Machinists and inspectors need to hold a dial or test indicator against work on a machine table or surface plate, pointed exactly where they want it. One hand holds the indicator in place, so the other must be able to lock the whole arm in one action. Small corrections to zero the dial must then be possible without unlocking anything.

The product is a magnetic indicator stand: a base that grips steel, with a jointed arm that carries the indicator. The base is set down, made to grip and lifted off by hand, without tools or mains power, and must never let go by itself. It is used daily in workshops, among oil and chips. With ordinary hand tools the arm comes off, so that the base can carry other fixtures.

It is a middle-priced product: cost matters, but the arm must not slip.

| Target | Value |
|---|---|
| Yearly volume | 4,000 |
| Pull-off force on thick, clean, ground steel | at least 700 N |
| Round bars that the base must sit on | 25 to 70 mm diameter |
| Footprint, switch included | at most 90 × 60 mm |
| Mass | at most 2 kg |
| Reach from top of base to indicator stem, arm straight up | at least 270 mm |
| Folding at each end of the arm | at least 80°, to any side |
| Force at the stem without slip, base on flat steel, any direction, indicator's weight included | 20 N, with at most 4 N·m of hand torque |
| Fine movement at the stem, arm upright | at least 15 mm in all, at most 6 mm per turn |
| Indicators to be held | 9.525 mm (3/8 inch) and 8 mm stems; 6.5 mm, 60° dovetail |
| Thread in the top of the base, arm removed | M8 |

## Design

**1. What the arm must hold**

The brief asks for 20 N at the stem. I apply it across the clamp's tip, which is slightly worse. The tip is 288 mm from the lower ball, so the shoulder sees 20 × 0.288 = 5.8 N·m, plus about 0.7 N·m from the arm's own weight: 6.5 N·m. The elbow sees about half of that and the wrist under 1 N·m. The shoulder therefore sets the lock's force.

**2. A magnet that a hand can switch**

A fixed magnet of 700 N can't be pulled off by hand, and an electromagnet needs a supply. I turn a permanent magnet inside two mild steel poles with a stainless separator between them. In one position each pole short-circuits the magnet; a quarter turn later the flux must pass through the work.

The ferrite rotor, 29.7 × 53.5 mm, can give 0.44 T × 1,589 mm² = 0.70 mWb. Each foot is only 5 mm wide, or 300 mm², which gathers the flux to about 1.85 T. The pull is then 1.85² × 600 mm² / 2μ₀ = 820 N. Neodymium costs more and gains little, since the feet are already near saturation.

The switch turns 100°. Its stops lie 7° past centre when on and 3° when off, so the magnet's own torque holds it there.

**3. Round bars must touch both poles**

A 120° vee runs between the feet. Bars over 28 mm lie on its flanks, smaller ones on the poles' inner edges, 14 mm apart. A 25 mm bar rises to 9.6 mm above the feet. The separator stands back to 10.7 mm, or the bar would rest on it instead of the poles.

**4. One knob for the whole arm**

Separate screws at each joint fail the one-action rule. Oil pressure could lock all joints, but 2.4 kN in the arms' 9 mm holes means 38 MPa, with seals to match. I use solid rods.

- The knob runs on an M6 bolt through the elbow and draws two wedges together. By estimate, 3 N·m gives 2.5 kN in the bolt.
- Each wedge has a 35° ramp against a 6 mm rod. With friction of 0.1 the rod gets 2.5 / tan(35° + 11.4°) = 2.4 kN. The ramp is steep enough to let go when the knob is backed off.
- Each rod presses a cup on a ball and jams the ball in its socket. The shoulder's ball is 19.9 mm across, the wrist's 13.9 mm. With friction of 0.12 on both sides, the shoulder holds 2 × 0.12 × 2.4 kN × 10 mm = 5.8 N·m.
- The bolt's 2.5 kN also squeezes the elbow's heads onto a ring with 20° cones. They grip 1 / sin 20° = 2.9 times as well as flat faces.

**5. Pointing the indicator any way**

A plain socket lets a stud lean only 20 to 26°. A notch in its side lets the stud fold to 90°. So that the notch can face any way, each socket turns on its arm, on a 15° cone that the rod's force also locks.

The sockets are open at the back and closed by screwed caps. The seats can then be bored, and the balls go in from behind. The lower stud's flange can't pass the socket's mouth, so it is a separate lock nut.

**6. Zeroing at the foot of the arm**

A fine adjuster at the clamp would add weight where it costs most moment. I rock the locked arm at the base instead.

One choice is a bending strip. To hold 7 N·m at the soft end of a 0.05 rad travel, a strip 36 wide, 1.5 thick and 20 mm long reaches 12.3 N·m at the other end, or 12,300 / 13.5 = 910 MPa. That is above the yield of tempered alloy steel, about 750 MPa. A longer strip is less stressed but makes the arm's root softer.

So a lever rocks on two 3 mm dowels, with four coil springs under its tail. They give 7.5 to 9.3 N·m over the travel, against 7.1 N·m about the pivot from the 20 N case. An M3 × 0.5 screw, 33.5 mm from the pivot, rests on a hardened roller set in the base. A collar on the screw seats in the lever before the screw can jam it.

The adjuster's foot lies across both poles, so it is non-magnetic stainless steel. One M8 screw holds it in the thread that the brief asks for.

**7. Holding the indicator**

The clamp has a 9.525 mm cross hole, a dovetail in its end and a slit through both, closed by one thumbscrew. A split bush adapts it to 8 mm stems.

**8. Making 4,000 a year**

That volume pays for small moulds, but not for forging or stamping dies.

- Poles and separator: sawn from flat bar, welded, then milled, bored and tapped as one block and painted, with the feet ground.
- Switch handle and knob: moulded in glass-filled nylon, with draft and cored backs; the knob over a brass insert. Cover: moulded ABS.
- Label plate: cut from aluminium sheet.
- Lever: milled from 42CrMo4, with round pocket corners, and blackened.
- Foot: turned, then milled to its flats.
- Fine screw: turned from 42CrMo4 and hardened, as its tip slides under load.
- Sockets, swivels and clamp: turned and milled from 42CrMo4, supplied tempered, so nothing distorts after machining.
- Studs, cups and rods: C45, hardened and ground where they rub. Wedges: case-hardened 16MnCr5.
- Arms, elbow heads, caps, ring, nut, spacer, bush and clamp screw: free-cutting steel, turned. The heads are separate, so each arm can be drilled from both ends.
- Return springs: coiled and zinc plated.

Bought: rotor, roller, dowels, draw bolt, countersunk screws, thrust washer and lock washer.

**9. Order of assembly**

1. Weld, machine and paint the block. Slide in the greased rotor, then fit handle, cover, screws and label.
2. Bond in the roller.
3. On the bench, put the M8 screw in the foot, lay the lever over it and press in the dowels. Stick the springs in with grease.
4. Draw this unit down on the block, with a key through the lever's stud hole, to 18 N·m. Fit the fine screw.
5. Screw each cap to its arm with the swivel. Add rod and cup, then the socket with its stud, then the elbow head. Thread-lock the screwed joints.
6. Run the lock nut onto the lower stud, screw the stud into the lever and tighten the nut to 20 N·m.
7. Pass the bolt with its wedge through the lower head; add ring, upper arm, plain wedge, washer and knob.
8. Fit lock washer, clamp, spacer and clamp screw. Pack the bush with the stand.

**10. Check against the brief**

- Pull-off, 700 N: to be tested. The estimate is 820 N on clean ground steel; 0.02 mm of dirt or paint brings it to about 750 N.
- Bars of 25 to 70 mm: met; both poles touch, at 70 mm still 2.5 mm inside the vee's outer edges. The pull is much lower on thin bars, by estimate about 335 N at 25 mm.
- Footprint: met, 80.3 × 50 mm with the handle, of 90 × 60.
- Mass: met, 1.7 to 1.8 kg of 2.
- Reach: met, 305 mm against 270.
- Folding: met, 90° at both ends against 80°, with notches that turn to any side.
- 20 N without slip: to be tested. The shoulder needs 20 × 0.275 + 0.7 = 6.2 N·m. By estimate it holds 5.8 at 3 N·m on the knob and 7.7 at 4 N·m. The return springs have little to spare too: 7.5 N·m at their weakest, against 7.1. A usual force tolerance could use that up, so they need more preload before release.
- Fine movement: met. One turn gives 0.5 / 33.5 × 302 = 4.5 mm, of 6 allowed; the whole 3.7° gives 19.5 mm, of 15 needed.
- Stems and dovetail: met by size, with a 6.6 mm groove for the dovetail; grip to be tested.
- M8 thread: met, once the arm and adjuster are off, with a 20 mm spanner and a 5 mm hex key.
- One-action lock: met; half a turn of the knob locks every joint.
- Switching and lifting off by hand: not shown; the handle's torque and the pull left when off must be worked out.
- Never letting go by itself: to be tested; both stops lie past centre.
- Cost at 4,000 a year: not costed; parts, moulds and assembly have yet to be priced.

Three weak spots stay open. The upper socket's notch is the most stressed place in the lock, by estimate 610 MPa at 4 N·m against a yield near 750, so the knob keeps a plain washer; a thrust bearing would raise the force. The notch's fatigue under daily locking must be worked out. The clamp's jaws, screwed shut with nothing in them, come to an estimated 560 to 850 MPa and might take a set; they need a narrower slit or a stop. Nothing is sealed: the cover only keeps chips out of the magnet's bore. Wipers at the notches and under the lever aren't in the model yet.

design.py (build123d, millimetres) builds the pieces and their assembly, and ends with product, the parts list, where each made piece names the folder of its shop programs. Its other words: bodies: what moves as one, the first standing still; joins: how the copies of a body hold; joints: a tree, each at 0 in the pose drawn; stops: copies that meet at the end of a range; followers: pushed along until they touch; springs: their two ends; order: each copy with the way it comes from, and how far; show: about six seconds of the product at work; stands: false if it is held, hung or bolted down; mounted: what a wall, door or bench holds; beside: lies by the product; pushed: stays until it is moved on; limbs: a latch, tab or flap that bends as part of its piece; carries: the load of its use; yearly: how many are made in a year; spec: the ratings, loads, sizes and flows of such a product; turn: leaves its place by turning. Part 1 of 2:

FILE: design.py
"""Magnetic indicator stand: switchable base, rocking fine adjuster, jointed arm with one central lock."""
from math import cos, pi, radians, sin, sqrt, tan
from types import SimpleNamespace as Sizes

from build123d import *


EDGE, RELIEF = 0.4, {0.5: 0.9, 0.75: 0.9, 1: 1.3}  # edge break; width of a thread's relief by its pitch
KNURL_PITCH, KNURL_DEPTH = 1.2, 0.35  # straight knurl, DIN 82 RAA
HUB_BLEND = 1  # under the thumbscrews' heads
SUNK = 0.1  # countersunk heads below their face

# Magnet block
BASE_L, BASE_W, BASE_H, BASE_EDGE, BORE_Z = 60, 50, 55, 1, 31
SEPARATOR_W, VEE_H, VEE_ANGLE = 14, 7.5, 120  # the narrow feet gather the flux to 1.8 T
VEE_W = SEPARATOR_W + 2 * VEE_H * tan(radians(VEE_ANGLE / 2))
VEE_FLOOR = 10.7  # the separator stands back, so that bars from 20 across lie on both poles
BORE_D, BORE_DEPTH, RECESS_D, RECESS_DEPTH = 30, 57, 39, 3  # rooms for the rotor and the handle's disc
ROTOR_L, AIR_GAP, GROOVE_W, GROOVE_DEPTH = 53.5, 0.15, 2.75, 4  # for about 800 N of pull on thick ground steel and 500 N on a 30 bar
MOUNT_D, MOUNT_PITCH = 8, 1.25

# Switch; heights from the block's front face
DRAFT, MOULD_PLAY, MOULD_R = 1, 0.25, 0.8
COVER_T, COVER_H, COVER_R, LABEL_T, LABEL_MARGIN = 3, 48, 2, 0.5, 1
WINDOW_D = 34.5  # wide enough to hook the cover over the blade
ARCH_R = 12  # cover and label clear a bar in the vee
ARCH_Y = VEE_FLOOR + MOULD_PLAY - ARCH_R - BORE_Z
COVER_SCREWS = [(-19.5, 18.5), (19.5, -18.5)]
COVER_SCREW, COVER_PITCH, COVER_TAP, COVER_DRILL, COVER_HOLE, COVER_SINK = 3, 0.5, 6.5, 8.5, 3.4, 6.9
HUB_D, HUB_H, HUB_EDGE, SKIRT_D, SKIRT_H = 21.5, 10.3, 1.2, 22.5, 7.5
BLADE_T, BLADE_H, BLADE_REACH, BLADE_TAIL, BLADE_SUNK, BLADE_RISE = 4.2, 10, 23, 9.3, 1.5, 6
HANDLE_WALL, RIB_L, RIB_H, GATE_FLAT = 2.5, 29, 4, 1
ON_PAST, OFF_PAST = 7, 3  # both stops lie past centre, so that the rotor can't switch itself
SWING, LUG_AT, LUG_ANGLE = ON_PAST + 90 + OFF_PAST, 180, 30

# Fine adjuster; heights from the block's top, x from the pivot
PIVOT_X, PIVOT_Z, PIN_D, PIN_L = 10.5, 3, 3, 10
PIN_SEAT, PIN_EYE, PIN_LEAD = PIN_D - 0.02, PIN_D + 0.03, 3.6  # reamed: tight in the foot, behind a lead-in, and free in the lever
FOOT_D, FOOT_AF, FOOT_H, FOOT_HOLE, FOOT_SINK = 29.7, 19, 5.8, 8.5, 18.1
BED_L, BED_W, BED_R, BED_DEPTH = FOOT_AF + 0.3, 31, 3, 1  # keys the foot's flats into the block
POCKET_L, POCKET_W, POCKET_R, ROCK, ROCK_BACK = 19.5, 30, 3, 2, 3
POCKET_H = FOOT_H + FOOT_AF / 2 * tan(radians(ROCK))  # its roof stops on the foot both ways
STEP_H = FOOT_H + FOOT_AF / 2 * tan(radians(ROCK_BACK))  # the roof is higher at the tail, so that the screw's collar seats first
LEVER_W, LEVER_H, TAIL, TAIL_R, NOSE, NOSE_R = 36, 10.5, 18.5, 2, 33.5, 5
BELLY_Z, BELLY_ANGLE, SLOPE_Z, SLOPE_ANGLE = 0.6, 3, 8.8, 5
PANEL_RIM, PANEL_DEPTH, PANEL_R, PAD_EDGE = 3.5, 0.3, 3, 0.5
SPRINGS, SPRING_D = [(14.1, y) for y in (-13, -4.5, 4.5, 13)], 7
SPRING_WIRE, SPRING_COILS, SPRING_L, SPRING_FREE = 1.4, 6.5, 15.5, 19.9  # 7.5 to 9.3 N m over the travel, against 7.1 in the slip test
SPRING_HOLE, SPRING_SEAT, SPRING_LEAD = 7.25, 6.5, 8.2  # seats in the block, with a lead-in
ANVIL_D, ANVIL_L, ANVIL_HOLE = 5, 5, 5.05  # a hard seat for the fine screw, flush with the block
CROWN_R = 10  # the screws' ends: 1.9 GPa on the anvil at 280 N
BOSS_D, BOSS_TOP, BOSS_EDGE = 7, 8.8, 0.7
STOP_D, STOP_L, STOP_PLAY, STOP_Z, STOP_GAP = 4.9, 2, 0.1, 6.4, 1  # the screw's collar seats in the boss before it can jam the lever
FINE = Sizes(d=3, pitch=0.5, length=15, thread=STOP_Z + STOP_GAP, tip=1.2, hub_d=8.5, hub_h=2, head_d=19, head_h=2.7)

# Arms; heights from the ball's centre
LOWER = Sizes(length=133, arm_d=19, bore=20, neck=12, shoulder=20.5, barrel=28, belly=11, top=25, top_d=19.5, mouth=7, rim=22.6, notch=2,
              seam=18, thread=22, plug=6,  # the socket has a screwed cap, so that its seat is bored and the ball goes in from behind
              lip=27, floor=14.5, cup=6.5, room=19, journal=16)
UPPER = Sizes(length=113, arm_d=12, bore=14, neck=8, shoulder=16, barrel=20, belly=7, top=15.5, top_d=13, mouth=5.5, rim=16.8, notch=0.3,
              seam=12, thread=16, plug=4,
              lip=35, floor=10, cup=4.5, room=13.2, journal=11)
ARM_THREAD, PITCH, SPIGOT_L, ARM_TAP = 10, 1, 12.5, 15  # the arms are tubes, tapped for the swivels and heads
ROD_D, GUIDE_D, BALL_PLAY, CUP_PLAY, CUP_ROOM, CUP_HOLE, CROWN_ANGLE = 6, 6.2, 0.1, 0.2, 0.5, 3.5, 82
CAP_PITCH, CAP_SPARE, CAP_RUN_OUT = 0.75, 0.4, 1.2  # DIN 13 fine thread; in the socket it runs past the cap, and its core further
SWIVEL_ANGLE, SWIVEL_PLAY, END_PLAY, SLOT = 15, 0.05, 0.2, 2  # each socket turns on a slotted cone until the rod loads it
STUD_D, STUD_L, STUD_IN, STUD_SPARE = 6, 7.7, 4, 0.3  # the upper stud's thread; the lower's in the lever, and over its nut
ARM_TOP_D, RIM_W, NOTCH_PLAY = 15.8, 1, 0.8
FLANGE_D, FLANGE_H, FLANGE_AF, FLANGE_CONE, NECK_R = 22.6, 3.5, 20, 1.5, 2
NUT_H, NUT_TOP_D, NUT_COVE = 6, 13.6, 7  # the lower flange can't pass the socket's mouth, and is a lock nut
COLLAR_D, COLLAR_H = 11, 4

# Elbow and knob; heights along the bolt, outward from a head's centre and from the thrust washer
HEAD_D, HEAD_W, HEAD_SEAT, RING_D, RING_W = 28, 17, 11.5, 22.5, 6.5
HEAD_BORE, SLIDE_PLAY = 14, 0.05
CLUTCH_D, CLUTCH_L, CLUTCH_ANGLE, CLUTCH_GAP = 20.5, 3, 20, 0.25  # the ring bears on its cones only, with three times a flat's grip
WEDGE_IN, TAPPED_OUT, PLAIN_OUT = 3.2, 8.8, 10  # locked, each wedge has 1.5 or more of travel left
RAMP_R, RAMP_ANGLE = 6.3, 35  # 3 N m on the knob gives 2.4 kN in each rod, and the ramps let go even when dry
BOLT_D, BOLT_L, BOLT_HOLE, BOLT_SEAT, BOLT_RECESS = 6, 50, 6.4, 2.8, 10.5
WASHER_D, WASHER_T, WASHER_PLAY = 19, 1, 0.1
KNOB_H, KNOB_CROWN, KNOB_EDGE, KNOB_HUB_D, KNOB_HUB_H = 29, 130, 2, 21.5, 16.5
LOBES, LOBE_CORNER, LOBE_R, SCALLOP = 7, 25.5, 2.5, 2.4
KNOB_WALL, KNOB_RIB, KNOB_HOLLOW = 3, 1.6, 0.88  # hollow, ribbed back
INSERT_D, INSERT_L, INSERT_PROUD, INSERT_THREAD, INSERT_HOLE = 15, 26, 0.2, 16, 20
INSERT_GROOVE_Z, INSERT_GROOVE_W, INSERT_GROOVE_D = 18, 2, 13.6

# Clamp; heights from the lock washer
LOCK_D, LOCK_T = 11.8, 1.6
CLAMP_L, CLAMP_D, CLAMP_AF, SHANK_L, CONE_L = 24, 14.5, 12, 6, 3.5
STEM_D, STEM_Z = 9.525, 11.2  # 3/8 inch indicator stem, ASME B89.1.10
BUSH_D, BUSH_BORE, BUSH_RIM_D, BUSH_RIM_H, BUSH_SLIT = 9.5, 8, 11.5, 1.5, 1.5  # split bush for the 8 mm stem of ISO 463
DOVETAIL_W, DOVETAIL_DEPTH, DOVETAIL_ANGLE = 6.6, 1.8, 60  # for the 6.5 mm standard dovetail of test indicators
SLIT = 0.5
CLAMP_SCREW_Z, CLAMP_HOLE, SPACER_D, SPACER_L = 19.1, 4.5, 8, 9.5
THUMB = Sizes(d=4, pitch=0.7, length=20.5, thread=8, tip=0.6, hub_d=9, hub_h=2.5, head_d=15.5, head_h=3.5)

SWITCH_ON, LEAN, YAW, NOTCH_TURN, ELBOW_ANGLE, KNOB_TURN, FOLD, FOLD_TURN, CLAMP_TURN = 45, 1, -2, -43, 32, -19, 92, 2, 3
RIB_TURN = -SWITCH_ON - ON_PAST  # rib and groove lie along the rotor's poles

UP = (Align.CENTER, Align.CENTER, Align.MIN)
DOWN = (Align.CENTER, Align.CENTER, Align.MAX)
FRONT = Plane((-BASE_L / 2, 0, BORE_Z), x_dir=(0, -1, 0), z_dir=(-1, 0, 0))


def polar(r, angle):
    return r * cos(radians(angle)), r * sin(radians(angle))


def sector(inner, outer, middle, angle):
    """A part of a ring."""
    with BuildSketch() as sketch:
        Circle(outer)
        Circle(inner, mode=Mode.SUBTRACT)
        Polygon((0, 0), *[polar(2 * outer, middle + k * angle / 2) for k in (-1, 0, 1)], align=None, mode=Mode.INTERSECT)
    return sketch.sketch


def bulge(run, rise):
    """Radius of an arc that leaves a straight line by rise over run."""
    return (run ** 2 + rise ** 2) / (2 * rise)


def core(d, pitch):
    """Radius of a thread's relief."""
    return d / 2 - 0.7 * pitch


def spigot(d, pitch, shoulder, tip):
    """Outline of a threaded end, from its chamfer to the relief at the shoulder."""
    way, r, root = (1 if shoulder > tip else -1), d / 2, core(d, pitch)
    return [(root, tip), (r, tip + way * (r - root)), (r, shoulder - way * RELIEF[pitch]), (root, shoulder - way * RELIEF[pitch]), (root, shoulder)]


def block(y0, y1):
    """One layer of the welded block."""
    with BuildPart() as part:
        Box(BASE_L, BASE_W, BASE_H, align=UP)
        fillet(part.edges().filter_by(Axis.X).group_by(Axis.Z)[-1], BASE_EDGE)
        with BuildSketch(Plane.YZ):
            Polygon((-VEE_W / 2, 0), (VEE_W / 2, 0), (SEPARATOR_W / 2, VEE_H), (-SEPARATOR_W / 2, VEE_H), align=None)
            Rectangle(SEPARATOR_W, VEE_FLOOR, align=(Align.CENTER, Align.MIN))
        extrude(amount=BASE_L, both=True, mode=Mode.SUBTRACT)
        with Locations(FRONT):
            CounterBoreHole(BORE_D / 2, RECESS_D / 2, RECESS_DEPTH, BORE_DEPTH)
            with Locations(*COVER_SCREWS):
                Hole(COVER_SCREW / 2, COVER_TAP)
                Hole((COVER_SCREW - COVER_PITCH) / 2, COVER_DRILL)
        with BuildSketch(Plane((PIVOT_X, 0, BASE_H))):
            RectangleRounded(BED_L, BED_W, BED_R)
        extrude(amount=-BED_DEPTH, mode=Mode.SUBTRACT)
        with Locations((PIVOT_X, 0, BASE_H)):
            Hole(MOUNT_D / 2, BASE_H - BORE_Z)
            with Locations(*SPRINGS):
                CounterSinkHole(SPRING_HOLE / 2, SPRING_LEAD / 2, SPRING_SEAT, 90)
            with Locations((-NOSE, 0)):
                Hole(ANVIL_HOLE / 2, ANVIL_L)
        with Locations((0, (y0 + y1) / 2, 0)):
            Box(BASE_L, y1 - y0, BASE_H, align=UP, mode=Mode.INTERSECT)
    return part.part


def make_near_pole():
    return block(-BASE_W / 2, -SEPARATOR_W / 2)


def make_far_pole():
    return block(SEPARATOR_W / 2, BASE_W / 2)


def make_separator():
    return block(-SEPARATOR_W / 2, SEPARATOR_W / 2)


def make_magnet_rotor():
    with BuildPart() as part:
        Cylinder(BORE_D / 2 - AIR_GAP, ROTOR_L, align=DOWN)
        chamfer(part.edges().filter_by(GeomType.CIRCLE), EDGE)
        Box(BORE_D, GROOVE_W, GROOVE_DEPTH, align=DOWN, mode=Mode.SUBTRACT)
    return part.part


def make_switch_handle():
    back = Plane.XY.offset(-MOULD_PLAY - HANDLE_WALL)
    disc, root = RECESS_D / 2 - MOULD_PLAY, HUB_H - BLADE_SUNK
    with BuildPart() as blade:
        with BuildSketch(Plane.XY.offset(root)):
            with Locations(((BLADE_REACH - BLADE_TAIL) / 2, 0)):
                RectangleRounded(BLADE_REACH + BLADE_TAIL, BLADE_T, HUB_EDGE)
        extrude(amount=BLADE_SUNK + BLADE_H, taper=DRAFT)
        fillet(blade.edges().group_by(Axis.Z)[-1], MOULD_R)
        split(bisect_by=Plane(Pos(BLADE_TAIL, 0, root) * Rot(0, -BLADE_RISE, 0)))
    with BuildPart() as part:
        for r, top in (disc, -MOULD_PLAY), (WINDOW_D / 2 - MOULD_PLAY, COVER_T), (SKIRT_D / 2, SKIRT_H), (HUB_D / 2, HUB_H):
            with BuildSketch(back):
                Circle(r)
                split(bisect_by=Plane.XZ.offset(disc - GATE_FLAT), keep=Keep.BOTTOM)
            extrude(amount=top - back.origin.Z, taper=DRAFT)
        rims = part.edges().filter_by(GeomType.CIRCLE).sort_by(SortBy.RADIUS)
        fillet([rims[0], rims[3]], HUB_EDGE)
        for d, top in (WINDOW_D, COVER_T), (HUB_D, HUB_H):  # cored on both sides of the driving rib
            with BuildSketch(back):
                Circle(d / 2 - HANDLE_WALL)
                Rectangle(d, HANDLE_WALL, rotation=RIB_TURN, mode=Mode.SUBTRACT)
            extrude(amount=top + MOULD_PLAY, taper=DRAFT, mode=Mode.SUBTRACT)
        fillet(part.edges(Select.LAST).group_by(Axis.Z)[-1], MOULD_R)
        with BuildSketch(back):
            Rectangle(RIB_L, HANDLE_WALL, rotation=RIB_TURN)
        extrude(amount=-RIB_H, taper=DRAFT)
        with BuildSketch(back):  # cutout for the stop lug
            add(sector((WINDOW_D - MOULD_PLAY) / 2, RECESS_D, LUG_AT - SWITCH_ON - SWING / 2, SWING + LUG_ANGLE))
        extrude(amount=HANDLE_WALL, mode=Mode.SUBTRACT)
        add(blade.part)
    return part.part


def make_cover():
    with BuildPart() as part:
        with BuildSketch():
            RectangleRounded(BASE_W, COVER_H, COVER_R)
        extrude(amount=COVER_T, taper=DRAFT)
        with BuildSketch():
            Circle(WINDOW_D / 2)
            with Locations((0, ARCH_Y)):
                Circle(ARCH_R)
        extrude(amount=COVER_T, taper=-DRAFT, mode=Mode.SUBTRACT)
        with BuildSketch():  # stop lug
            add(sector(WINDOW_D / 2 + MOULD_PLAY, RECESS_D / 2 - MOULD_PLAY, LUG_AT, LUG_ANGLE))
        extrude(amount=-HANDLE_WALL)
        with Locations(*[(x, y, COVER_T) for x, y in COVER_SCREWS]):
            CounterSinkHole(COVER_HOLE / 2, COVER_SINK / 2, counter_sink_angle=90)
    return part.part


def make_label_plate():
    with BuildPart() as part:
        with BuildSketch():
            RectangleRounded(BASE_W - 2 * LABEL_MARGIN, COVER_H - 2 * LABEL_MARGIN, COVER_R)
            Circle(WINDOW_D / 2 + LABEL_MARGIN, mode=Mode.SUBTRACT)
            with Locations((0, ARCH_Y)):
                Circle(ARCH_R, mode=Mode.SUBTRACT)
        extrude(amount=LABEL_T)
    return part.part


def make_foot():
    with BuildPart() as part:
        with Locations((0, 0, FOOT_H)):
            Cylinder(FOOT_D / 2, FOOT_H + BED_DEPTH, align=DOWN)
            chamfer(part.edges().filter_by(GeomType.CIRCLE), EDGE)
            Box(FOOT_AF, FOOT_D + 1, FOOT_H + BED_DEPTH, align=DOWN, mode=Mode.INTERSECT)
            CounterSinkHole(FOOT_HOLE / 2, FOOT_SINK / 2, counter_sink_angle=90)
        with Locations(*[Pos(0, 0, PIVOT_Z) * Rot(a, 0, 0) * Pos(0, 0, FOOT_D / 2) for a in (90, -90)]):
            CounterSinkHole(PIN_SEAT / 2, PIN_LEAD / 2, FOOT_D / 2, 90)
    return part.part


def pad(inset, corner):
    """The lever's D-shaped top."""
    r = LEVER_W / 2 - inset
    with BuildSketch() as sketch:
        with BuildLine():
            FilletPolyline((0, -r), (TAIL - inset, -r), (TAIL - inset, r), (0, r), radius=corner)
            CenterArc((0, 0), r, 90, 180)
        make_face()
    return sketch.sketch


def lever_plan():
    with BuildSketch() as sketch:
        add(pad(0, TAIL_R))
        s = (LEVER_W / 2 - NOSE_R) / NOSE
        flank = [(x - r * s, r * sqrt(1 - s * s)) for x, r in ((0, LEVER_W / 2), (-NOSE, NOSE_R))]
        Polygon(*flank, *[(x, -y) for x, y in flank[::-1]], align=None)
        with Locations((-NOSE, 0)):
            Circle(NOSE_R)
    return sketch.sketch


def make_lever():
    with BuildPart() as part:
        extrude(lever_plan(), LEVER_H)
        split(bisect_by=Plane(Pos(0, 0, SLOPE_Z) * Rot(0, -SLOPE_ANGLE, 0)), keep=Keep.BOTTOM)
        with Locations((-NOSE, 0)):
            Cylinder(BOSS_D / 2, BOSS_TOP, align=UP)
        chamfer(part.edges(Select.LAST).sort_by(Axis.Z)[-1], BOSS_EDGE)
        extrude(pad(0, TAIL_R), LEVER_H)
        chamfer(part.edges().group_by(Axis.Z)[-1], PAD_EDGE)
        for way in -1, 1:
            split(bisect_by=Plane(Pos(0, 0, BELLY_Z) * Rot(0, way * BELLY_ANGLE, 0)))
        with BuildSketch(Plane.XY.offset(LEVER_H)):
            add(pad(PANEL_RIM, PANEL_R))
        extrude(amount=-PANEL_DEPTH, mode=Mode.SUBTRACT)
        with BuildSketch():
            RectangleRounded(POCKET_L, POCKET_W, POCKET_R)
        extrude(amount=POCKET_H, mode=Mode.SUBTRACT)
        with BuildSketch():
            with Locations((POCKET_L / 2 - POCKET_R, 0)):
                SlotOverall(POCKET_W, 2 * POCKET_R, rotation=90)
        extrude(amount=STEP_H, mode=Mode.SUBTRACT)
        Hole(LOWER.neck / 2)  # tapped for the arm; with the arm off, a key reaches the mounting screw through it
        with Locations(*SPRINGS):
            Cylinder(SPRING_HOLE / 2, SPRING_L - SPRING_SEAT, align=UP, mode=Mode.SUBTRACT)
        with Locations((-NOSE, 0, BOSS_TOP)):
            CounterBoreHole(FINE.d / 2, (STOP_D + STOP_PLAY) / 2, BOSS_TOP - STOP_Z)
        with Locations((0, 0, PIVOT_Z)):
            Cylinder(PIN_EYE / 2, LEVER_W + 1, rotation=(90, 0, 0), mode=Mode.SUBTRACT)
    return part.part


def screw_end(s):
    """Middle and rim of a screw's crown, and the end of its taper."""
    r = core(s.d, s.pitch)
    return (0, -s.length), (r, CROWN_R - sqrt(CROWN_R ** 2 - r * r) - s.length), (s.d / 2, s.tip - s.length)


def thumbscrew(s):
    middle, rim, start = screw_end(s)
    with BuildPart() as part:
        with BuildSketch(Plane.XZ):
            with BuildLine():
                TangentArc(middle, rim, tangent=(1, 0))
                Polyline(rim, start, (s.d / 2, 0), (0, 0), middle)
            make_face()
        revolve(axis=Axis.Z)
        Cylinder(s.hub_d / 2, s.hub_h, align=UP)
        with Locations((0, 0, s.hub_h)):
            Cylinder(s.head_d / 2, s.head_h, align=UP)
        chamfer(part.edges(Select.LAST).filter_by(GeomType.CIRCLE).group_by(SortBy.RADIUS)[-1], EDGE)
        fillet(part.edges().filter_by(GeomType.CIRCLE).filter_by_position(Axis.Z, s.hub_h / 2, s.hub_h).sort_by(SortBy.RADIUS)[0], HUB_BLEND)
        with BuildSketch(Plane.XY.offset(s.hub_h)):
            with PolarLocations(s.head_d / 2, round(pi * s.head_d / KNURL_PITCH)):
                RegularPolygon(KNURL_DEPTH, 4)
        extrude(amount=s.head_h, mode=Mode.SUBTRACT)
    return part.part


def make_fine_screw():
    with BuildPart() as part:
        add(thumbscrew(FINE))
        with Locations((0, 0, FINE.thread - FINE.length)):
            Cylinder(STOP_D / 2, RELIEF[FINE.pitch], align=DOWN, mode=Mode.SUBTRACT)
            Cylinder(core(FINE.d, FINE.pitch), RELIEF[FINE.pitch], align=DOWN)
            Cylinder(STOP_D / 2, STOP_L, align=UP)
    return part.part


def make_clamp_screw():
    return thumbscrew(THUMB)


def ball_stud(s, shank):
    """A ball on its neck; shank is the outline from the tip to the neck's root."""
    r, neck = (s.bore - BALL_PLAY) / 2, s.neck / 2
    crown, throat = polar(r, CROWN_ANGLE), (neck, -sqrt(r * r - neck * neck))
    with BuildPart() as part:
        with BuildSketch(Plane.XZ):
            with BuildLine():
                Polyline(crown, (0, crown[1]), (0, shank[0][1]), *shank, throat)
                ThreePointArc(throat, (r, 0), crown)
            make_face()
        revolve(axis=Axis.Z)
    return part.part


def make_lower_ball_stud():
    return ball_stud(LOWER, spigot(LOWER.neck, PITCH, 0, -LOWER.shoulder - STUD_IN)[:2])


def make_upper_ball_stud():
    z = -UPPER.shoulder
    root = (UPPER.neck / 2, z + COLLAR_H + FLANGE_CONE)
    with BuildPart() as part:
        add(ball_stud(UPPER, [*spigot(STUD_D, PITCH, z, z - STUD_L), (COLLAR_D / 2, z), (COLLAR_D / 2, z + COLLAR_H), root]))
        fillet(part.edges().filter_by(GeomType.CIRCLE).sort_by_distance((0, 0, root[1]))[0], NECK_R)
    return part.part


def make_flange_nut():
    rim, top = (FLANGE_D / 2, FLANGE_H), (NUT_TOP_D / 2, NUT_H)
    with BuildPart() as part:
        with BuildSketch(Plane.XZ):
            with BuildLine():
                Polyline(top, (LOWER.neck / 2, NUT_H), (LOWER.neck / 2, 0), (FLANGE_D / 2, 0), rim)
                RadiusArc(rim, top, NUT_COVE)
            make_face()
        revolve(axis=Axis.Z)
        with BuildSketch():
            RegularPolygon(FLANGE_AF / 2, 6, major_radius=False)
        extrude(amount=NUT_H, mode=Mode.INTERSECT)
    return part.part


def dome_radius(s):
    return bulge(s.top - s.belly, (s.barrel - s.top_d) / 2)

def dome(s, z):
    """A point of the arc that leads from a socket's belly, over its cap, to the arm."""
    r = dome_radius(s)
    return s.barrel / 2 - r + sqrt(r * r - (z - s.belly) ** 2), z


def lip(s):
    """The edge of the ball's seat."""
    r, z = polar(s.bore / 2, -s.lip)
    return r, z + BALL_PLAY


def socket(s):
    """A notched barrel with a bored seat for the ball."""
    r = s.bore / 2
    with BuildPart() as part:
        with BuildSketch(Plane.XZ):
            with BuildLine():
                Polyline((r, BALL_PLAY), (r, s.seam), dome(s, s.seam))
                TangentArc(dome(s, s.belly), dome(s, s.seam), tangent=(0, 1))
                Line(dome(s, s.belly), (s.barrel / 2, 0))
                TangentArc((s.barrel / 2, 0), (s.rim / 2, -s.mouth), tangent=(0, -1))
                Polyline((s.rim / 2, -s.mouth), (s.rim / 2 - RIM_W, -s.mouth), lip(s))
                CenterArc((0, BALL_PLAY), r, 0, -s.lip)
            make_face()
        revolve(axis=Axis.Z)
        with Locations((0, 0, s.seam)):
            CounterBoreHole((s.thread - CAP_PITCH) / 2, s.thread / 2, s.plug + CAP_SPARE, s.plug + CAP_SPARE + CAP_RUN_OUT)
        with BuildSketch(Plane.YZ):
            SlotCenterPoint((0, -s.mouth), (0, s.notch), s.neck + NOTCH_PLAY)
        extrude(amount=s.barrel, mode=Mode.SUBTRACT)
    return part.part


def make_lower_socket():
    return socket(LOWER)


def make_upper_socket():
    return socket(UPPER)


def swivel_cone(s, d):
    """The point at diameter d of the cone between swivel and cap."""
    return d / 2, s.floor + (s.room - d) / 2 / tan(radians(SWIVEL_ANGLE))


def cap(s):
    tip, top = s.seam - s.plug, s.top - END_PLAY
    with BuildPart() as part:
        with BuildSketch(Plane.XZ):
            with BuildLine():
                Polyline(dome(s, top), (s.journal / 2, top), swivel_cone(s, s.journal), swivel_cone(s, s.room), (s.room / 2, tip),
                         *spigot(s.thread, CAP_PITCH, s.seam, tip), dome(s, s.seam))
                RadiusArc(dome(s, top), dome(s, s.seam), dome_radius(s))
            make_face()
        revolve(axis=Axis.Z)
    return part.part


def make_lower_cap():
    return cap(LOWER)


def make_upper_cap():
    return cap(UPPER)


def swivel(s):
    """A hollow shoulder screw, which holds the cap on the arm and guides the rod."""
    tip, shank, head = s.top + SPIGOT_L, s.journal - SWIVEL_PLAY, s.room - CUP_PLAY
    with BuildPart() as part:
        with BuildSketch(Plane.XZ):
            Polygon((GUIDE_D / 2, tip), *spigot(ARM_THREAD, PITCH, s.top, tip), (shank / 2, s.top), swivel_cone(s, shank), swivel_cone(s, head),
                    (head / 2, s.floor), (GUIDE_D / 2, s.floor), align=None)
        revolve(axis=Axis.Z)
        with Locations((0, 0, s.floor)):
            Box(s.room, SLOT, SLOT, align=UP, mode=Mode.SUBTRACT)
    return part.part


def make_lower_swivel():
    return swivel(LOWER)


def make_upper_swivel():
    return swivel(UPPER)


def cup(s):
    with BuildPart() as part:
        with Locations((0, 0, s.floor - CUP_ROOM)):
            Cylinder((s.room - CUP_PLAY) / 2, s.cup, align=DOWN)
        chamfer(part.edges().filter_by(GeomType.CIRCLE), EDGE)
        Sphere((s.bore - BALL_PLAY) / 2, mode=Mode.SUBTRACT)
        Hole(CUP_HOLE / 2)
    return part.part


def make_lower_cup():
    return cup(LOWER)


def make_upper_cup():
    return cup(UPPER)


def arm(s):
    top = s.length - HEAD_SEAT
    with BuildPart() as part:
        with Locations((0, 0, s.top)):
            Cone(s.arm_d / 2, ARM_TOP_D / 2, top - s.top, align=UP)
        Cylinder((ARM_THREAD - PITCH) / 2, top, align=UP, mode=Mode.SUBTRACT)
        with Locations((0, 0, s.top), (0, 0, top - ARM_TAP)):
            Cylinder(ARM_THREAD / 2, ARM_TAP, align=UP, mode=Mode.SUBTRACT)
    return part.part


def make_lower_arm():
    return arm(LOWER)


def make_upper_arm():
    return arm(UPPER)


def push_rod(s):
    with BuildPart() as part:
        with Locations((0, 0, s.floor - CUP_ROOM)):
            Cylinder(ROD_D / 2, s.length, align=UP)
        chamfer(part.edges().sort_by(Axis.Z)[0], EDGE)
        split(bisect_by=Plane(Pos(0, 0, s.length - RAMP_R) * Rot(0, RAMP_ANGLE, 0)), keep=Keep.BOTTOM)
    return part.part


def make_lower_push_rod():
    return push_rod(LOWER)


def make_upper_push_rod():
    return push_rod(UPPER)


def clutch(depth):
    """Radius of the elbow's cones, so far inside a head."""
    return CLUTCH_D / 2 - depth * tan(radians(CLUTCH_ANGLE))


def make_elbow_head():
    tip = -HEAD_SEAT - SPIGOT_L
    with BuildPart() as part:
        with Locations(Plane.YZ):
            Sphere(HEAD_D / 2)
            Box(HEAD_D + 1, HEAD_D + 1, HEAD_W, mode=Mode.INTERSECT)
            Hole(HEAD_BORE / 2)
        chamfer(part.edges().filter_by(GeomType.CIRCLE).group_by(SortBy.RADIUS)[0], EDGE)
        with Locations(Plane.YZ.offset(-HEAD_W / 2)):
            Cone(clutch(0), clutch(CLUTCH_L), CLUTCH_L, align=UP, mode=Mode.SUBTRACT)
        split(bisect_by=Plane.XY.offset(-HEAD_SEAT))
        with BuildSketch(Plane.XZ):  # screwed into the arm, as no drill reaches down an arm with its head on
            Polygon((0, tip), *spigot(ARM_THREAD, PITCH, -HEAD_SEAT, tip), (0, -HEAD_SEAT), align=None)
        revolve(axis=Axis.Z)
        Cylinder(GUIDE_D / 2, -tip, align=DOWN, mode=Mode.SUBTRACT)
    return part.part


def make_elbow_ring():
    with BuildPart() as part:
        with Locations((0, 0, RING_W / 2 - CLUTCH_GAP)):
            Cylinder(RING_D / 2, RING_W / 2 - CLUTCH_GAP, align=DOWN)
            Cone(clutch(-CLUTCH_GAP), clutch(CLUTCH_L - CLUTCH_GAP), CLUTCH_L, align=UP)
        mirror(about=Plane.XY)
        Hole(BOLT_HOLE / 2)
    return part.part


def wedge(end):
    with BuildPart() as part:
        with Locations((0, 0, end)):
            Cylinder((HEAD_BORE - SLIDE_PLAY) / 2, end + WEDGE_IN, align=DOWN)
        chamfer(part.edges().filter_by(GeomType.CIRCLE), EDGE)
        split(bisect_by=Plane(Pos(RAMP_R, 0, 0) * Rot(0, 90 + RAMP_ANGLE, 0)), keep=Keep.BOTTOM)
    return part.part


def make_tapped_wedge():
    with BuildPart() as part:
        add(wedge(TAPPED_OUT))
        with Locations((0, 0, TAPPED_OUT)):
            CounterBoreHole(BOLT_D / 2, BOLT_RECESS / 2, TAPPED_OUT - BOLT_SEAT)
    return part.part


def make_plain_wedge():
    with BuildPart() as part:
        add(wedge(PLAIN_OUT))
        Hole(BOLT_HOLE / 2)
    return part.part


def make_knob_insert(drilled=True):
    with BuildPart() as part:
        Cylinder(INSERT_D / 2, INSERT_L, align=UP)
        with BuildSketch(Plane.XY.offset(INSERT_GROOVE_Z)):
            Circle(INSERT_D)
            Circle(INSERT_GROOVE_D / 2, mode=Mode.SUBTRACT)
        extrude(amount=INSERT_GROOVE_W, mode=Mode.SUBTRACT)
        if drilled:
            Cylinder(BOLT_D / 2, INSERT_THREAD, align=UP, mode=Mode.SUBTRACT)
            Cylinder((BOLT_D - PITCH) / 2, INSERT_HOLE, align=UP, mode=Mode.SUBTRACT)
    return part.part


def star(size, top):
    """The knob's lobed, domed grip, at a share of its full size."""
    corners = [polar(LOBE_CORNER * size, 180 + k * 360 / LOBES) for k in range(LOBES + 1)]
    with BuildPart() as part:
        with BuildSketch(Plane.XY.offset(KNOB_HUB_H)) as sketch:
            with BuildLine():
                for a, b in zip(corners, corners[1:]):
                    SagittaArc(a, b, SCALLOP * size)
            make_face()
            fillet(sketch.vertices(), LOBE_R * size)
        extrude(amount=top + 1 - KNOB_HUB_H, taper=DRAFT)
        with Locations((0, 0, top - KNOB_CROWN)):
            Sphere(KNOB_CROWN, rotation=(90, 0, 0), mode=Mode.INTERSECT)
        fillet(part.faces().filter_by(GeomType.SPHERE).edges(), KNOB_EDGE * size)
    return part.part


def make_knob():
    root = KNOB_H - KNOB_WALL + 0.2
    with BuildPart() as part:
        add(star(1, KNOB_H))
        add(star(KNOB_HOLLOW, KNOB_H - KNOB_WALL), mode=Mode.SUBTRACT)
        for k in range(LOBES):
            with BuildSketch(Plane.XY.offset(root)):
                Rectangle(LOBE_CORNER * KNOB_HOLLOW, KNOB_RIB, rotation=k * 360 / LOBES, align=(Align.MAX, Align.CENTER))
            extrude(amount=KNOB_HUB_H + KNOB_WALL - root, taper=DRAFT)
        with BuildSketch(Plane.XY.offset(root)):
            Circle(KNOB_HUB_D / 2)
        extrude(amount=INSERT_PROUD - root, taper=DRAFT)
        fillet(part.edges().sort_by(Axis.Z)[0], MOULD_R)
        add(make_knob_insert(drilled=False), mode=Mode.SUBTRACT)
    return part.part


def make_clamp():
    with BuildPart() as part:
        with BuildSketch(Plane.XZ):
            Polygon((0, 0), (COLLAR_D / 2, 0), (COLLAR_D / 2, SHANK_L), (CLAMP_D / 2, SHANK_L + CONE_L),
                    (CLAMP_D / 2, CLAMP_L), (0, CLAMP_L), align=None)
        revolve(axis=Axis.Z)
        chamfer(part.edges().sort_by(Axis.Z)[-1], EDGE)
        Box(CLAMP_AF, CLAMP_AF, CLAMP_L, align=UP, mode=Mode.INTERSECT)
        Cylinder(STUD_D / 2, STEM_Z, align=UP, mode=Mode.SUBTRACT)
        with BuildSketch(Plane.XZ):
            with Locations((0, STEM_Z)):
                Circle(STEM_D / 2)
                Rectangle(SLIT, CLAMP_L, align=(Align.CENTER, Align.MIN))
            with Locations((0, CLAMP_L - DOVETAIL_DEPTH / 2)):
                Trapezoid(DOVETAIL_W, DOVETAIL_DEPTH, DOVETAIL_ANGLE)
        extrude(amount=CLAMP_AF, both=True, mode=Mode.SUBTRACT)
        with Locations(Pos(0, 0, CLAMP_SCREW_Z) * Rot(0, 90, 0)):
            Cylinder(CLAMP_HOLE / 2, CLAMP_AF, align=UP, mode=Mode.SUBTRACT)
            Hole(THUMB.d / 2)
    return part.part


def ring(outer, inner, height):
    with BuildPart() as part:
        Cylinder(outer / 2, height, align=UP)
        Hole(inner / 2)
    return part.part


def make_spacer():
    return ring(SPACER_D, CLAMP_HOLE, SPACER_L)


def make_stem_bush():
    with BuildPart() as part:
        add([ring(BUSH_RIM_D, BUSH_BORE, BUSH_RIM_H), ring(BUSH_D, BUSH_BORE, BUSH_RIM_H + CLAMP_AF)])
        Box(BUSH_RIM_D, BUSH_SLIT, BUSH_RIM_H + CLAMP_AF, align=(Align.MIN, Align.CENTER, Align.MIN), mode=Mode.SUBTRACT)
    return part.part


def make_return_spring():
    return ring(SPRING_D, SPRING_D - 2 * SPRING_WIRE, SPRING_L)


def make_thrust_washer():
    return ring(WASHER_D, BOLT_D + WASHER_PLAY, WASHER_T)


def make_lock_washer():
    with BuildPart() as part:
        add(ring(LOCK_D, STUD_D + WASHER_PLAY, LOCK_T))
        fillet(part.edges().filter_by(GeomType.CIRCLE).group_by(SortBy.RADIUS)[-1], EDGE)
        Box(EDGE, LOCK_D, LOCK_T, align=(Align.CENTER, Align.MAX, Align.MIN), mode=Mode.SUBTRACT)
    return part.part


def dowel(d, length):
    with BuildPart() as part:
        Cylinder(d / 2, length, align=UP)
        chamfer(part.edges().filter_by(GeomType.CIRCLE), 0.3)
    return part.part


def make_pivot_pin():
    return dowel(PIN_D, PIN_L)


def make_anvil():
    return dowel(ANVIL_D, ANVIL_L)


def countersunk(d, length, key):
    """ISO 10642 screw."""
    with BuildPart() as part:
        Cylinder(d / 2, length, align=DOWN)
        Cone(d / 2, 1.12 * d, 0.62 * d, align=DOWN)
        with BuildSketch():
            RegularPolygon(key / 2, 6, major_radius=False)
        extrude(amount=-0.44 * d, mode=Mode.SUBTRACT)
    return part.part


def make_cover_screw():
    return countersunk(COVER_SCREW, 8, 2)


def make_mounting_screw():
    return countersunk(MOUNT_D, 14, 5)


def make_draw_bolt():
    with BuildPart() as part:
        Cylinder(BOLT_D / 2, BOLT_L, align=DOWN)
        Cylinder(5, BOLT_D, align=UP)
        with BuildSketch(Plane.XY.offset(BOLT_D)):
            RegularPolygon(2.5, 6, major_radius=False)
        extrude(amount=-3.3, mode=Mode.SUBTRACT)
    return part.part


SWITCH = FRONT.location * Rot(0, 0, SWITCH_ON)
ROCKER = Pos(PIVOT_X, 0, BASE_H)
FINE_TIP = ROCKER * Pos(-NOSE, 0, 0)
STUD = ROCKER * Pos(0, 0, LEVER_H - PANEL_DEPTH + LOWER.shoulder)
LOWER_BALL = STUD * Rot(0, -LEAN, YAW)
LOWER_HEAD = LOWER_BALL * Pos(0, 0, LOWER.length) * Rot(0, 90, 0)
UPPER_HEAD = LOWER_HEAD * Pos(0, 0, -HEAD_W - RING_W) * Rot(180, 0, ELBOW_ANGLE)
KNOB = UPPER_HEAD * Pos(0, 0, PLAIN_OUT + WASHER_T) * Rot(0, 0, KNOB_TURN)
UPPER_BALL = UPPER_HEAD * Pos(UPPER.length, 0, 0) * Rot(0, -90, 0)
WRIST = UPPER_BALL * Rot(0, 0, FOLD_TURN) * Rot(0, -FOLD, CLAMP_TURN)
CLAMP = WRIST * Pos(0, 0, -UPPER.shoulder - LOCK_T) * Rot(180, 0, 0)
JAW = CLAMP * Pos(CLAMP_AF / 2, 0, CLAMP_SCREW_Z) * Rot(0, 90, 0)

if __name__ == "__main__":
    head, spring, pin, cover_screw = make_elbow_head(), make_return_spring(), make_pivot_pin(), make_cover_screw()
    assembly = Compound(children=[
        Location() * make_separator(),  # Separator-1
        Location() * make_near_pole(),  # Near pole-1
        Location() * make_far_pole(),  # Far pole-1
        SWITCH * Pos(0, 0, -RECESS_DEPTH - MOULD_PLAY) * Rot(0, 0, RIB_TURN) * make_magnet_rotor(),  # Magnet rotor-1
        SWITCH * make_switch_handle(),  # Switch handle-1
        FRONT.location * make_cover(),  # Cover-1
        *[FRONT.location * Pos(x, y, COVER_T - SUNK) * cover_screw for x, y in COVER_SCREWS],  # Cover screw
        FRONT.location * Pos(0, 0, COVER_T) * make_label_plate(),  # Label plate-1
        FINE_TIP * Pos(0, 0, -ANVIL_L) * make_anvil(),  # Anvil-1
        ROCKER * make_foot(),  # Foot-1
        ROCKER * Pos(0, 0, FOOT_H - SUNK) * make_mounting_screw(),  # Mounting screw-1
        *[ROCKER * Pos(x, y, -SPRING_SEAT) * spring for x, y in SPRINGS],  # Return spring
        ROCKER * make_lever(),  # Lever-1
        *[ROCKER * Pos(0, 0, PIVOT_Z) * Rot(a, 0, 0) * Pos(0, 0, LEVER_W / 2 - PIN_L) * pin for a in (90, -90)],  # Pivot pin
        FINE_TIP * Pos(0, 0, FINE.length) * make_fine_screw(),  # Fine screw-1
        STUD * Pos(0, 0, -LOWER.shoulder) * make_flange_nut(),  # Flange nut-1
        STUD * make_lower_ball_stud(),  # Lower ball stud-1
        LOWER_BALL * Rot(0, 0, NOTCH_TURN) * make_lower_socket(),  # Lower socket-1
        LOWER_BALL * make_lower_cap(),  # Lower cap-1
        LOWER_BALL * make_lower_swivel(),  # Lower swivel-1
        LOWER_BALL * make_lower_cup(),  # Lower cup-1
        LOWER_BALL * make_lower_arm(),  # Lower arm-1
        LOWER_BALL * make_lower_push_rod(),  # Lower push rod-1
        LOWER_BALL * Pos(0, 0, LOWER.length) * head,  # Elbow head-1
        LOWER_HEAD * make_tapped_wedge(),  # Tapped wedge-1
        LOWER_HEAD * Pos(0, 0, BOLT_SEAT) * make_draw_bolt(),  # Draw bolt-1
        LOWER_HEAD * Pos(0, 0, -(HEAD_W + RING_W) / 2) * make_elbow_ring(),  # Elbow ring-1
        UPPER_BALL * Pos(0, 0, UPPER.length) * head,  # Elbow head-2
        UPPER_HEAD * make_plain_wedge(),  # Plain wedge-1
        UPPER_HEAD * Pos(0, 0, PLAIN_OUT) * make_thrust_washer(),  # Thrust washer-1
        KNOB * make_knob_insert(),  # Knob insert-1
        KNOB * make_knob(),  # Knob-1
        UPPER_BALL * make_upper_arm(),  # Upper arm-1
        UPPER_BALL * make_upper_push_rod(),  # Upper push rod-1
        UPPER_BALL * make_upper_cup(),  # Upper cup-1
        UPPER_BALL * make_upper_swivel(),  # Upper swivel-1
        UPPER_BALL * make_upper_cap(),  # Upper cap-1
        UPPER_BALL * Rot(0, 0, FOLD_TURN) * make_upper_socket(),  # Upper socket-1
        WRIST * make_upper_ball_stud(),  # Upper ball stud-1
        CLAMP * Pos(0, 0, -LOCK_T) * make_lock_washer(),  # Lock washer-1
        CLAMP * make_clamp(),  # Clamp-1
        JAW * make_spacer(),  # Spacer-1
        JAW * Pos(0, 0, SPACER_L) * make_clamp_screw(),  # Clamp screw-1
        Pos(0, BASE_W) * make_stem_bush(),  # Stem bush-1
    ])


def made(name, material, finish="blackened steel", **more):
    return {name: {"folder": name.lower().replace(" ", "_"), "material": material, "finish": finish, **more}}


def thread(male, d, pitch, start, end):
    """From start to end, given as points or as heights on the piece's axis."""
    start, end = (p if isinstance(p, tuple) else (0, 0, p) for p in (start, end))
    return {"male": male, "d": d, "pitch": pitch, "from": start, "to": end}


def joint(name, kind, on, moves, frame, way, **more):
    return {"name": name, "type": kind, "on": on, "moves": moves, "at": frame.position, "axis": way, **more}


def along(frame, way=(0, 0, 1)):
    return (frame * Pos(way)).position - frame.position


def turns(travel, pitch):
    """Degrees that move a screw so far."""
    return round(travel / pitch * 360)


def put(copies, way, travel):
    return {"put": copies.split(", "), "from": way, "travel": travel}


def arm_pieces(n, s, stud):
    top = s.length - HEAD_SEAT
    return {**made(f"{n} ball stud", "steel C45", threads=[stud]),
            **made(f"{n} socket", TOUGH, threads=[thread(False, s.thread, CAP_PITCH, s.seam, s.seam - s.plug - CAP_SPARE)]),
            **made(f"{n} cap", FREE_CUTTING, threads=[thread(True, s.thread, CAP_PITCH, s.seam - RELIEF[CAP_PITCH], s.seam - s.plug)]),
            **made(f"{n} swivel", TOUGH, threads=[thread(True, ARM_THREAD, PITCH, s.top + RELIEF[PITCH], s.top + SPIGOT_L)]),
            **made(f"{n} cup", "steel C45"),
            **made(f"{n} push rod", "steel C45"),
            **made(f"{n} arm", FREE_CUTTING, "black paint", threads=[
                thread(False, ARM_THREAD, PITCH, s.top, s.top + ARM_TAP), thread(False, ARM_THREAD, PITCH, top, top - ARM_TAP)])}


def arm_group(n, frame, head, *last, **stud_way):
    """The stud drops through its socket, and the greased rod goes in bevel first; all three threads take thread lock; the cone is oiled."""
    up = along(frame)
    ball = {"group": f"{n} ball", "steps": [{"put": [f"{n} socket-1"]}, {**put(f"{n} ball stud-1", up, 45), **stud_way}]}
    steps = [put(f"{n} {piece}-1", -up, travel) for piece, travel in (("cap", 10), ("swivel", 30), ("push rod", 120), ("cup", 10))]
    return {"group": n, "steps": [{"put": [f"{n} arm-1"]}, *steps, ball, put(f"@{n} ball", -up, 15), put(head, up, 25), *last]}


MILD, FREE_CUTTING, CASE_STEEL = "mild steel S235", "free-cutting steel 11SMnPb30", "case-hardening steel 16MnCr5"
TOUGH = "alloy steel 42CrMo4"  # quenched and tempered as sold
GREY = "#64625e paint"  # hammer finish
LEFT, ABOVE, BELOW, KNOB_SIDE = (-1, 0, 0), (0, 0, 1), (0, 0, -1), along(KNOB)
FOLD_AXIS = along(UPPER_BALL * Rot(0, 0, FOLD_TURN), (0, 1, 0))
FINE_IN = turns(STOP_GAP, FINE.pitch)
LOOSE, LIP_GIVE = {"lock": -180}, 0.03  # half a turn frees the arm; locking springs the sockets' lips a little
HOOK = [along(SWITCH, move) for move in ((0, 0, 2 * COVER_T), ((BLADE_REACH - SKIRT_D / 2) / 2, 0, 0), (0, 0, HUB_H + BLADE_H))]

product = {
    "name": "Magnetic indicator stand",
    "yearly": 4000,
    "pieces": {
        **made("Near pole", MILD, GREY),
        **made("Far pole", MILD, GREY),
        **made("Separator", "stainless steel 304", GREY),
        "Magnet rotor": {"bought": "ferrite rotor magnet 29.7 x 53.5, grade Y40 (0.44 T), magnetised across its diameter along its end groove",
                         "material": "ferrite", "finish": "dark grey paint", "grams": 182},
        **made("Switch handle", "PA6-GF30", "black plastic"),
        **made("Cover", "ABS", "#6e6f75 plastic"),
        "Cover screw": {"bought": "ISO10642 M3x8"},
        **made("Label plate", "aluminium 5052-H32", "aluminium"),
        "Anvil": {"bought": "cylindrical roller DIN 5402 5 x 5, 100Cr6, 60 HRC, ends ground flat", "material": "hardened steel", "finish": "steel", "grams": 0.8},

        **made("Foot", "stainless steel 303"),  # bright drawn; non-magnetic, as it lies across both poles
        "Mounting screw": {"bought": "ISO10642 M8x14"},  # with medium thread lock; captive under the lever, it lifts the adjuster off when undone
        **made("Return spring", "spring steel", "zinc steel"),
        **made("Lever", TOUGH, threads=[
            thread(False, LOWER.neck, PITCH, LEVER_H - PANEL_DEPTH, POCKET_H),
            thread(False, FINE.d, FINE.pitch, (-NOSE, 0, STOP_Z), (-NOSE, 0, BELLY_Z + NOSE * tan(radians(BELLY_ANGLE))))]),
        "Pivot pin": {"bought": "hardened dowel pin ISO 8734 3 m6 x 10", "material": "hardened steel", "finish": "blackened steel", "grams": 0.6},
        **made("Fine screw", TOUGH, threads=[thread(True, FINE.d, FINE.pitch, FINE.thread - RELIEF[FINE.pitch] - FINE.length, FINE.tip - FINE.length)]),
        **made("Flange nut", FREE_CUTTING, threads=[thread(False, LOWER.neck, PITCH, 0, NUT_H)]),
        **arm_pieces("Lower", LOWER, thread(True, LOWER.neck, PITCH, NUT_H + STUD_SPARE - LOWER.shoulder, -LOWER.shoulder - STUD_IN)),
        **arm_pieces("Upper", UPPER, thread(True, STUD_D, PITCH, -UPPER.shoulder - RELIEF[PITCH], -UPPER.shoulder - STUD_L)),
        **made("Elbow head", FREE_CUTTING, "black paint", threads=[thread(True, ARM_THREAD, PITCH, -HEAD_SEAT - RELIEF[PITCH], -HEAD_SEAT - SPIGOT_L)]),
        **made("Elbow ring", FREE_CUTTING),
        **made("Tapped wedge", CASE_STEEL),
        **made("Plain wedge", CASE_STEEL),
        "Draw bolt": {"bought": "socket cap screw M6x50, 12.9, fully threaded, with thread lock", "material": "steel", "finish": "blackened steel",
                      "grams": 12, "threads": [thread(True, BOLT_D, PITCH, 0, -BOLT_L)]},
        "Thrust washer": {"bought": "hardened thrust washer AS 0619", "material": "steel", "finish": "blackened steel", "grams": 2},
        **made("Knob insert", "brass C360", "brass"),
        **made("Knob", "PA6-GF30", "black plastic"),
        "Lock washer": {"bought": "spring lock washer DIN 127 B6", "material": "spring steel", "finish": "zinc steel", "grams": 1},
        **made("Clamp", TOUGH, threads=[
            thread(False, STUD_D, PITCH, 0, STEM_Z - STEM_D / 2),
            thread(False, THUMB.d, THUMB.pitch, (-SLIT / 2, 0, CLAMP_SCREW_Z), (-CLAMP_AF / 2, 0, CLAMP_SCREW_Z))]),
        **made("Spacer", FREE_CUTTING),
        **made("Clamp screw", FREE_CUTTING, threads=[thread(True, THUMB.d, THUMB.pitch, THUMB.thread - THUMB.length, -THUMB.length)]),
        **made("Stem bush", FREE_CUTTING),
    },
    "bodies": {
        "base": ["Separator-1"],
        "switch": ["Switch handle-1", "Magnet rotor-1"],
        "lever": ["Lever-1", "Flange nut-1", "Lower ball stud-1"],
        "fine screw": ["Fine screw-1"],
        "lower socket": ["Lower socket-1", "Lower cap-1"],
        "lower arm": ["Lower swivel-1", "Lower arm-1", "Elbow head-1", "Elbow ring-1"],  # the ring may turn in either head
        "lower rod": ["Lower push rod-1", "Lower cup-1"],
        "bolt": ["Tapped wedge-1", "Draw bolt-1"],
        "upper arm": ["Upper swivel-1", "Upper arm-1", "Elbow head-2"],
        "upper socket": ["Upper socket-1", "Upper cap-1"],
        "upper rod": ["Upper push rod-1", "Upper cup-1"],
        "wedge": ["Plain wedge-1", "Thrust washer-1"],
        "knob": ["Knob-1", "Knob insert-1"],
        "clamp": ["Upper ball stud-1", "Lock washer-1", "Clamp-1", "Spacer-1"],  # the spacer is loose on its screw
        "clamp screw": ["Clamp screw-1"],
    },
    "joins": [
        ["Near pole-1", "Separator-1", "weld"],  # MIG seams 3 deep with 309L wire, along the top and both ends; machining takes up to 1.5 off them, and the springs' seats break them
        ["Far pole-1", "Separator-1", "weld"],
        ["Label plate-1", "Cover-1", "glue"],
        ["Anvil-1", "Separator-1", "glue"],  # retaining compound; the hole's floor takes the load
        ["Pivot pin-1", "Foot-1", "press"],
        ["Pivot pin-2", "Foot-1", "press"],
        ["Knob-1", "Knob insert-1", "overmould"],  # keyed by a groove and a knurl, which is drawn plain
    ],
    "joints": [
        joint("switch", "hinge", "base", "switch", SWITCH, LEFT, range=[0, SWING]),
        joint("rock", "hinge", "base", "lever", ROCKER * Pos(0, 0, PIVOT_Z), (0, 1, 0), range=[-ROCK, ROCK_BACK]),
        joint("fine", "screw", "lever", "fine screw", FINE_TIP, (0, 0, -1), pitch=FINE.pitch, range=[turns(-BOSS_TOP, FINE.pitch), FINE_IN], comes_out=True),
        # On both balls, turn is the fold into the notch and lean is the endless swivel; cup and lip grip together
        joint("shoulder", "ball", "lever", "lower socket", STUD, along(LOWER_BALL * Rot(0, 0, NOTCH_TURN), (0, 1, 0)),
              range={"turn": [-20, 90], "tilt": [-20, 20]}, after=LOOSE, holds_by=["Lower cup-1", "Lower ball stud-1"]),
        joint("lower swivel", "hinge", "lower socket", "lower arm", LOWER_BALL * Pos(0, 0, LOWER.seam), along(LOWER_BALL),
              after=LOOSE, holds_by=["Lower swivel-1", "Lower cap-1"]),
        joint("float", "slide", "lower arm", "bolt", LOWER_HEAD, -KNOB_SIDE, range=[0, PITCH / 2], after=LOOSE),
        joint("lower push", "slide", "lower arm", "lower rod", LOWER_BALL, along(LOWER_BALL), range=[-LIP_GIVE, CUP_ROOM]),
        joint("lock", "screw", "bolt", "knob", KNOB, -KNOB_SIDE, pitch=PITCH, range=[turns(-INSERT_THREAD, PITCH), 0], comes_out=True),
        joint("elbow", "hinge", "lower arm", "upper arm", UPPER_HEAD, KNOB_SIDE, after=LOOSE, holds_by=["Elbow ring-1", "Elbow head-2"]),
        joint("wedge", "slide", "upper arm", "wedge", UPPER_HEAD, KNOB_SIDE, range=[0, PITCH]),
        joint("upper push", "slide", "upper arm", "upper rod", UPPER_BALL, along(UPPER_BALL), range=[-LIP_GIVE, CUP_ROOM]),
        joint("upper swivel", "hinge", "upper arm", "upper socket", UPPER_BALL * Pos(0, 0, UPPER.seam), along(UPPER_BALL),
              after=LOOSE, holds_by=["Upper swivel-1", "Upper cap-1"]),
        # The wrist's tilt is its play in the notch; out of the notch it tilts 20 degrees any way
        joint("wrist", "ball", "upper socket", "clamp", WRIST, FOLD_AXIS,
              range={"turn": [0, FOLD + 20], "tilt": [-1.5, 1.5]}, after=LOOSE, holds_by=["Upper socket-1", "Upper ball stud-1"]),
        joint("pinch", "screw", "clamp", "clamp screw", JAW, -along(JAW), pitch=THUMB.pitch, range=[turns(-THUMB.length, THUMB.pitch), 40], comes_out=True),
    ],
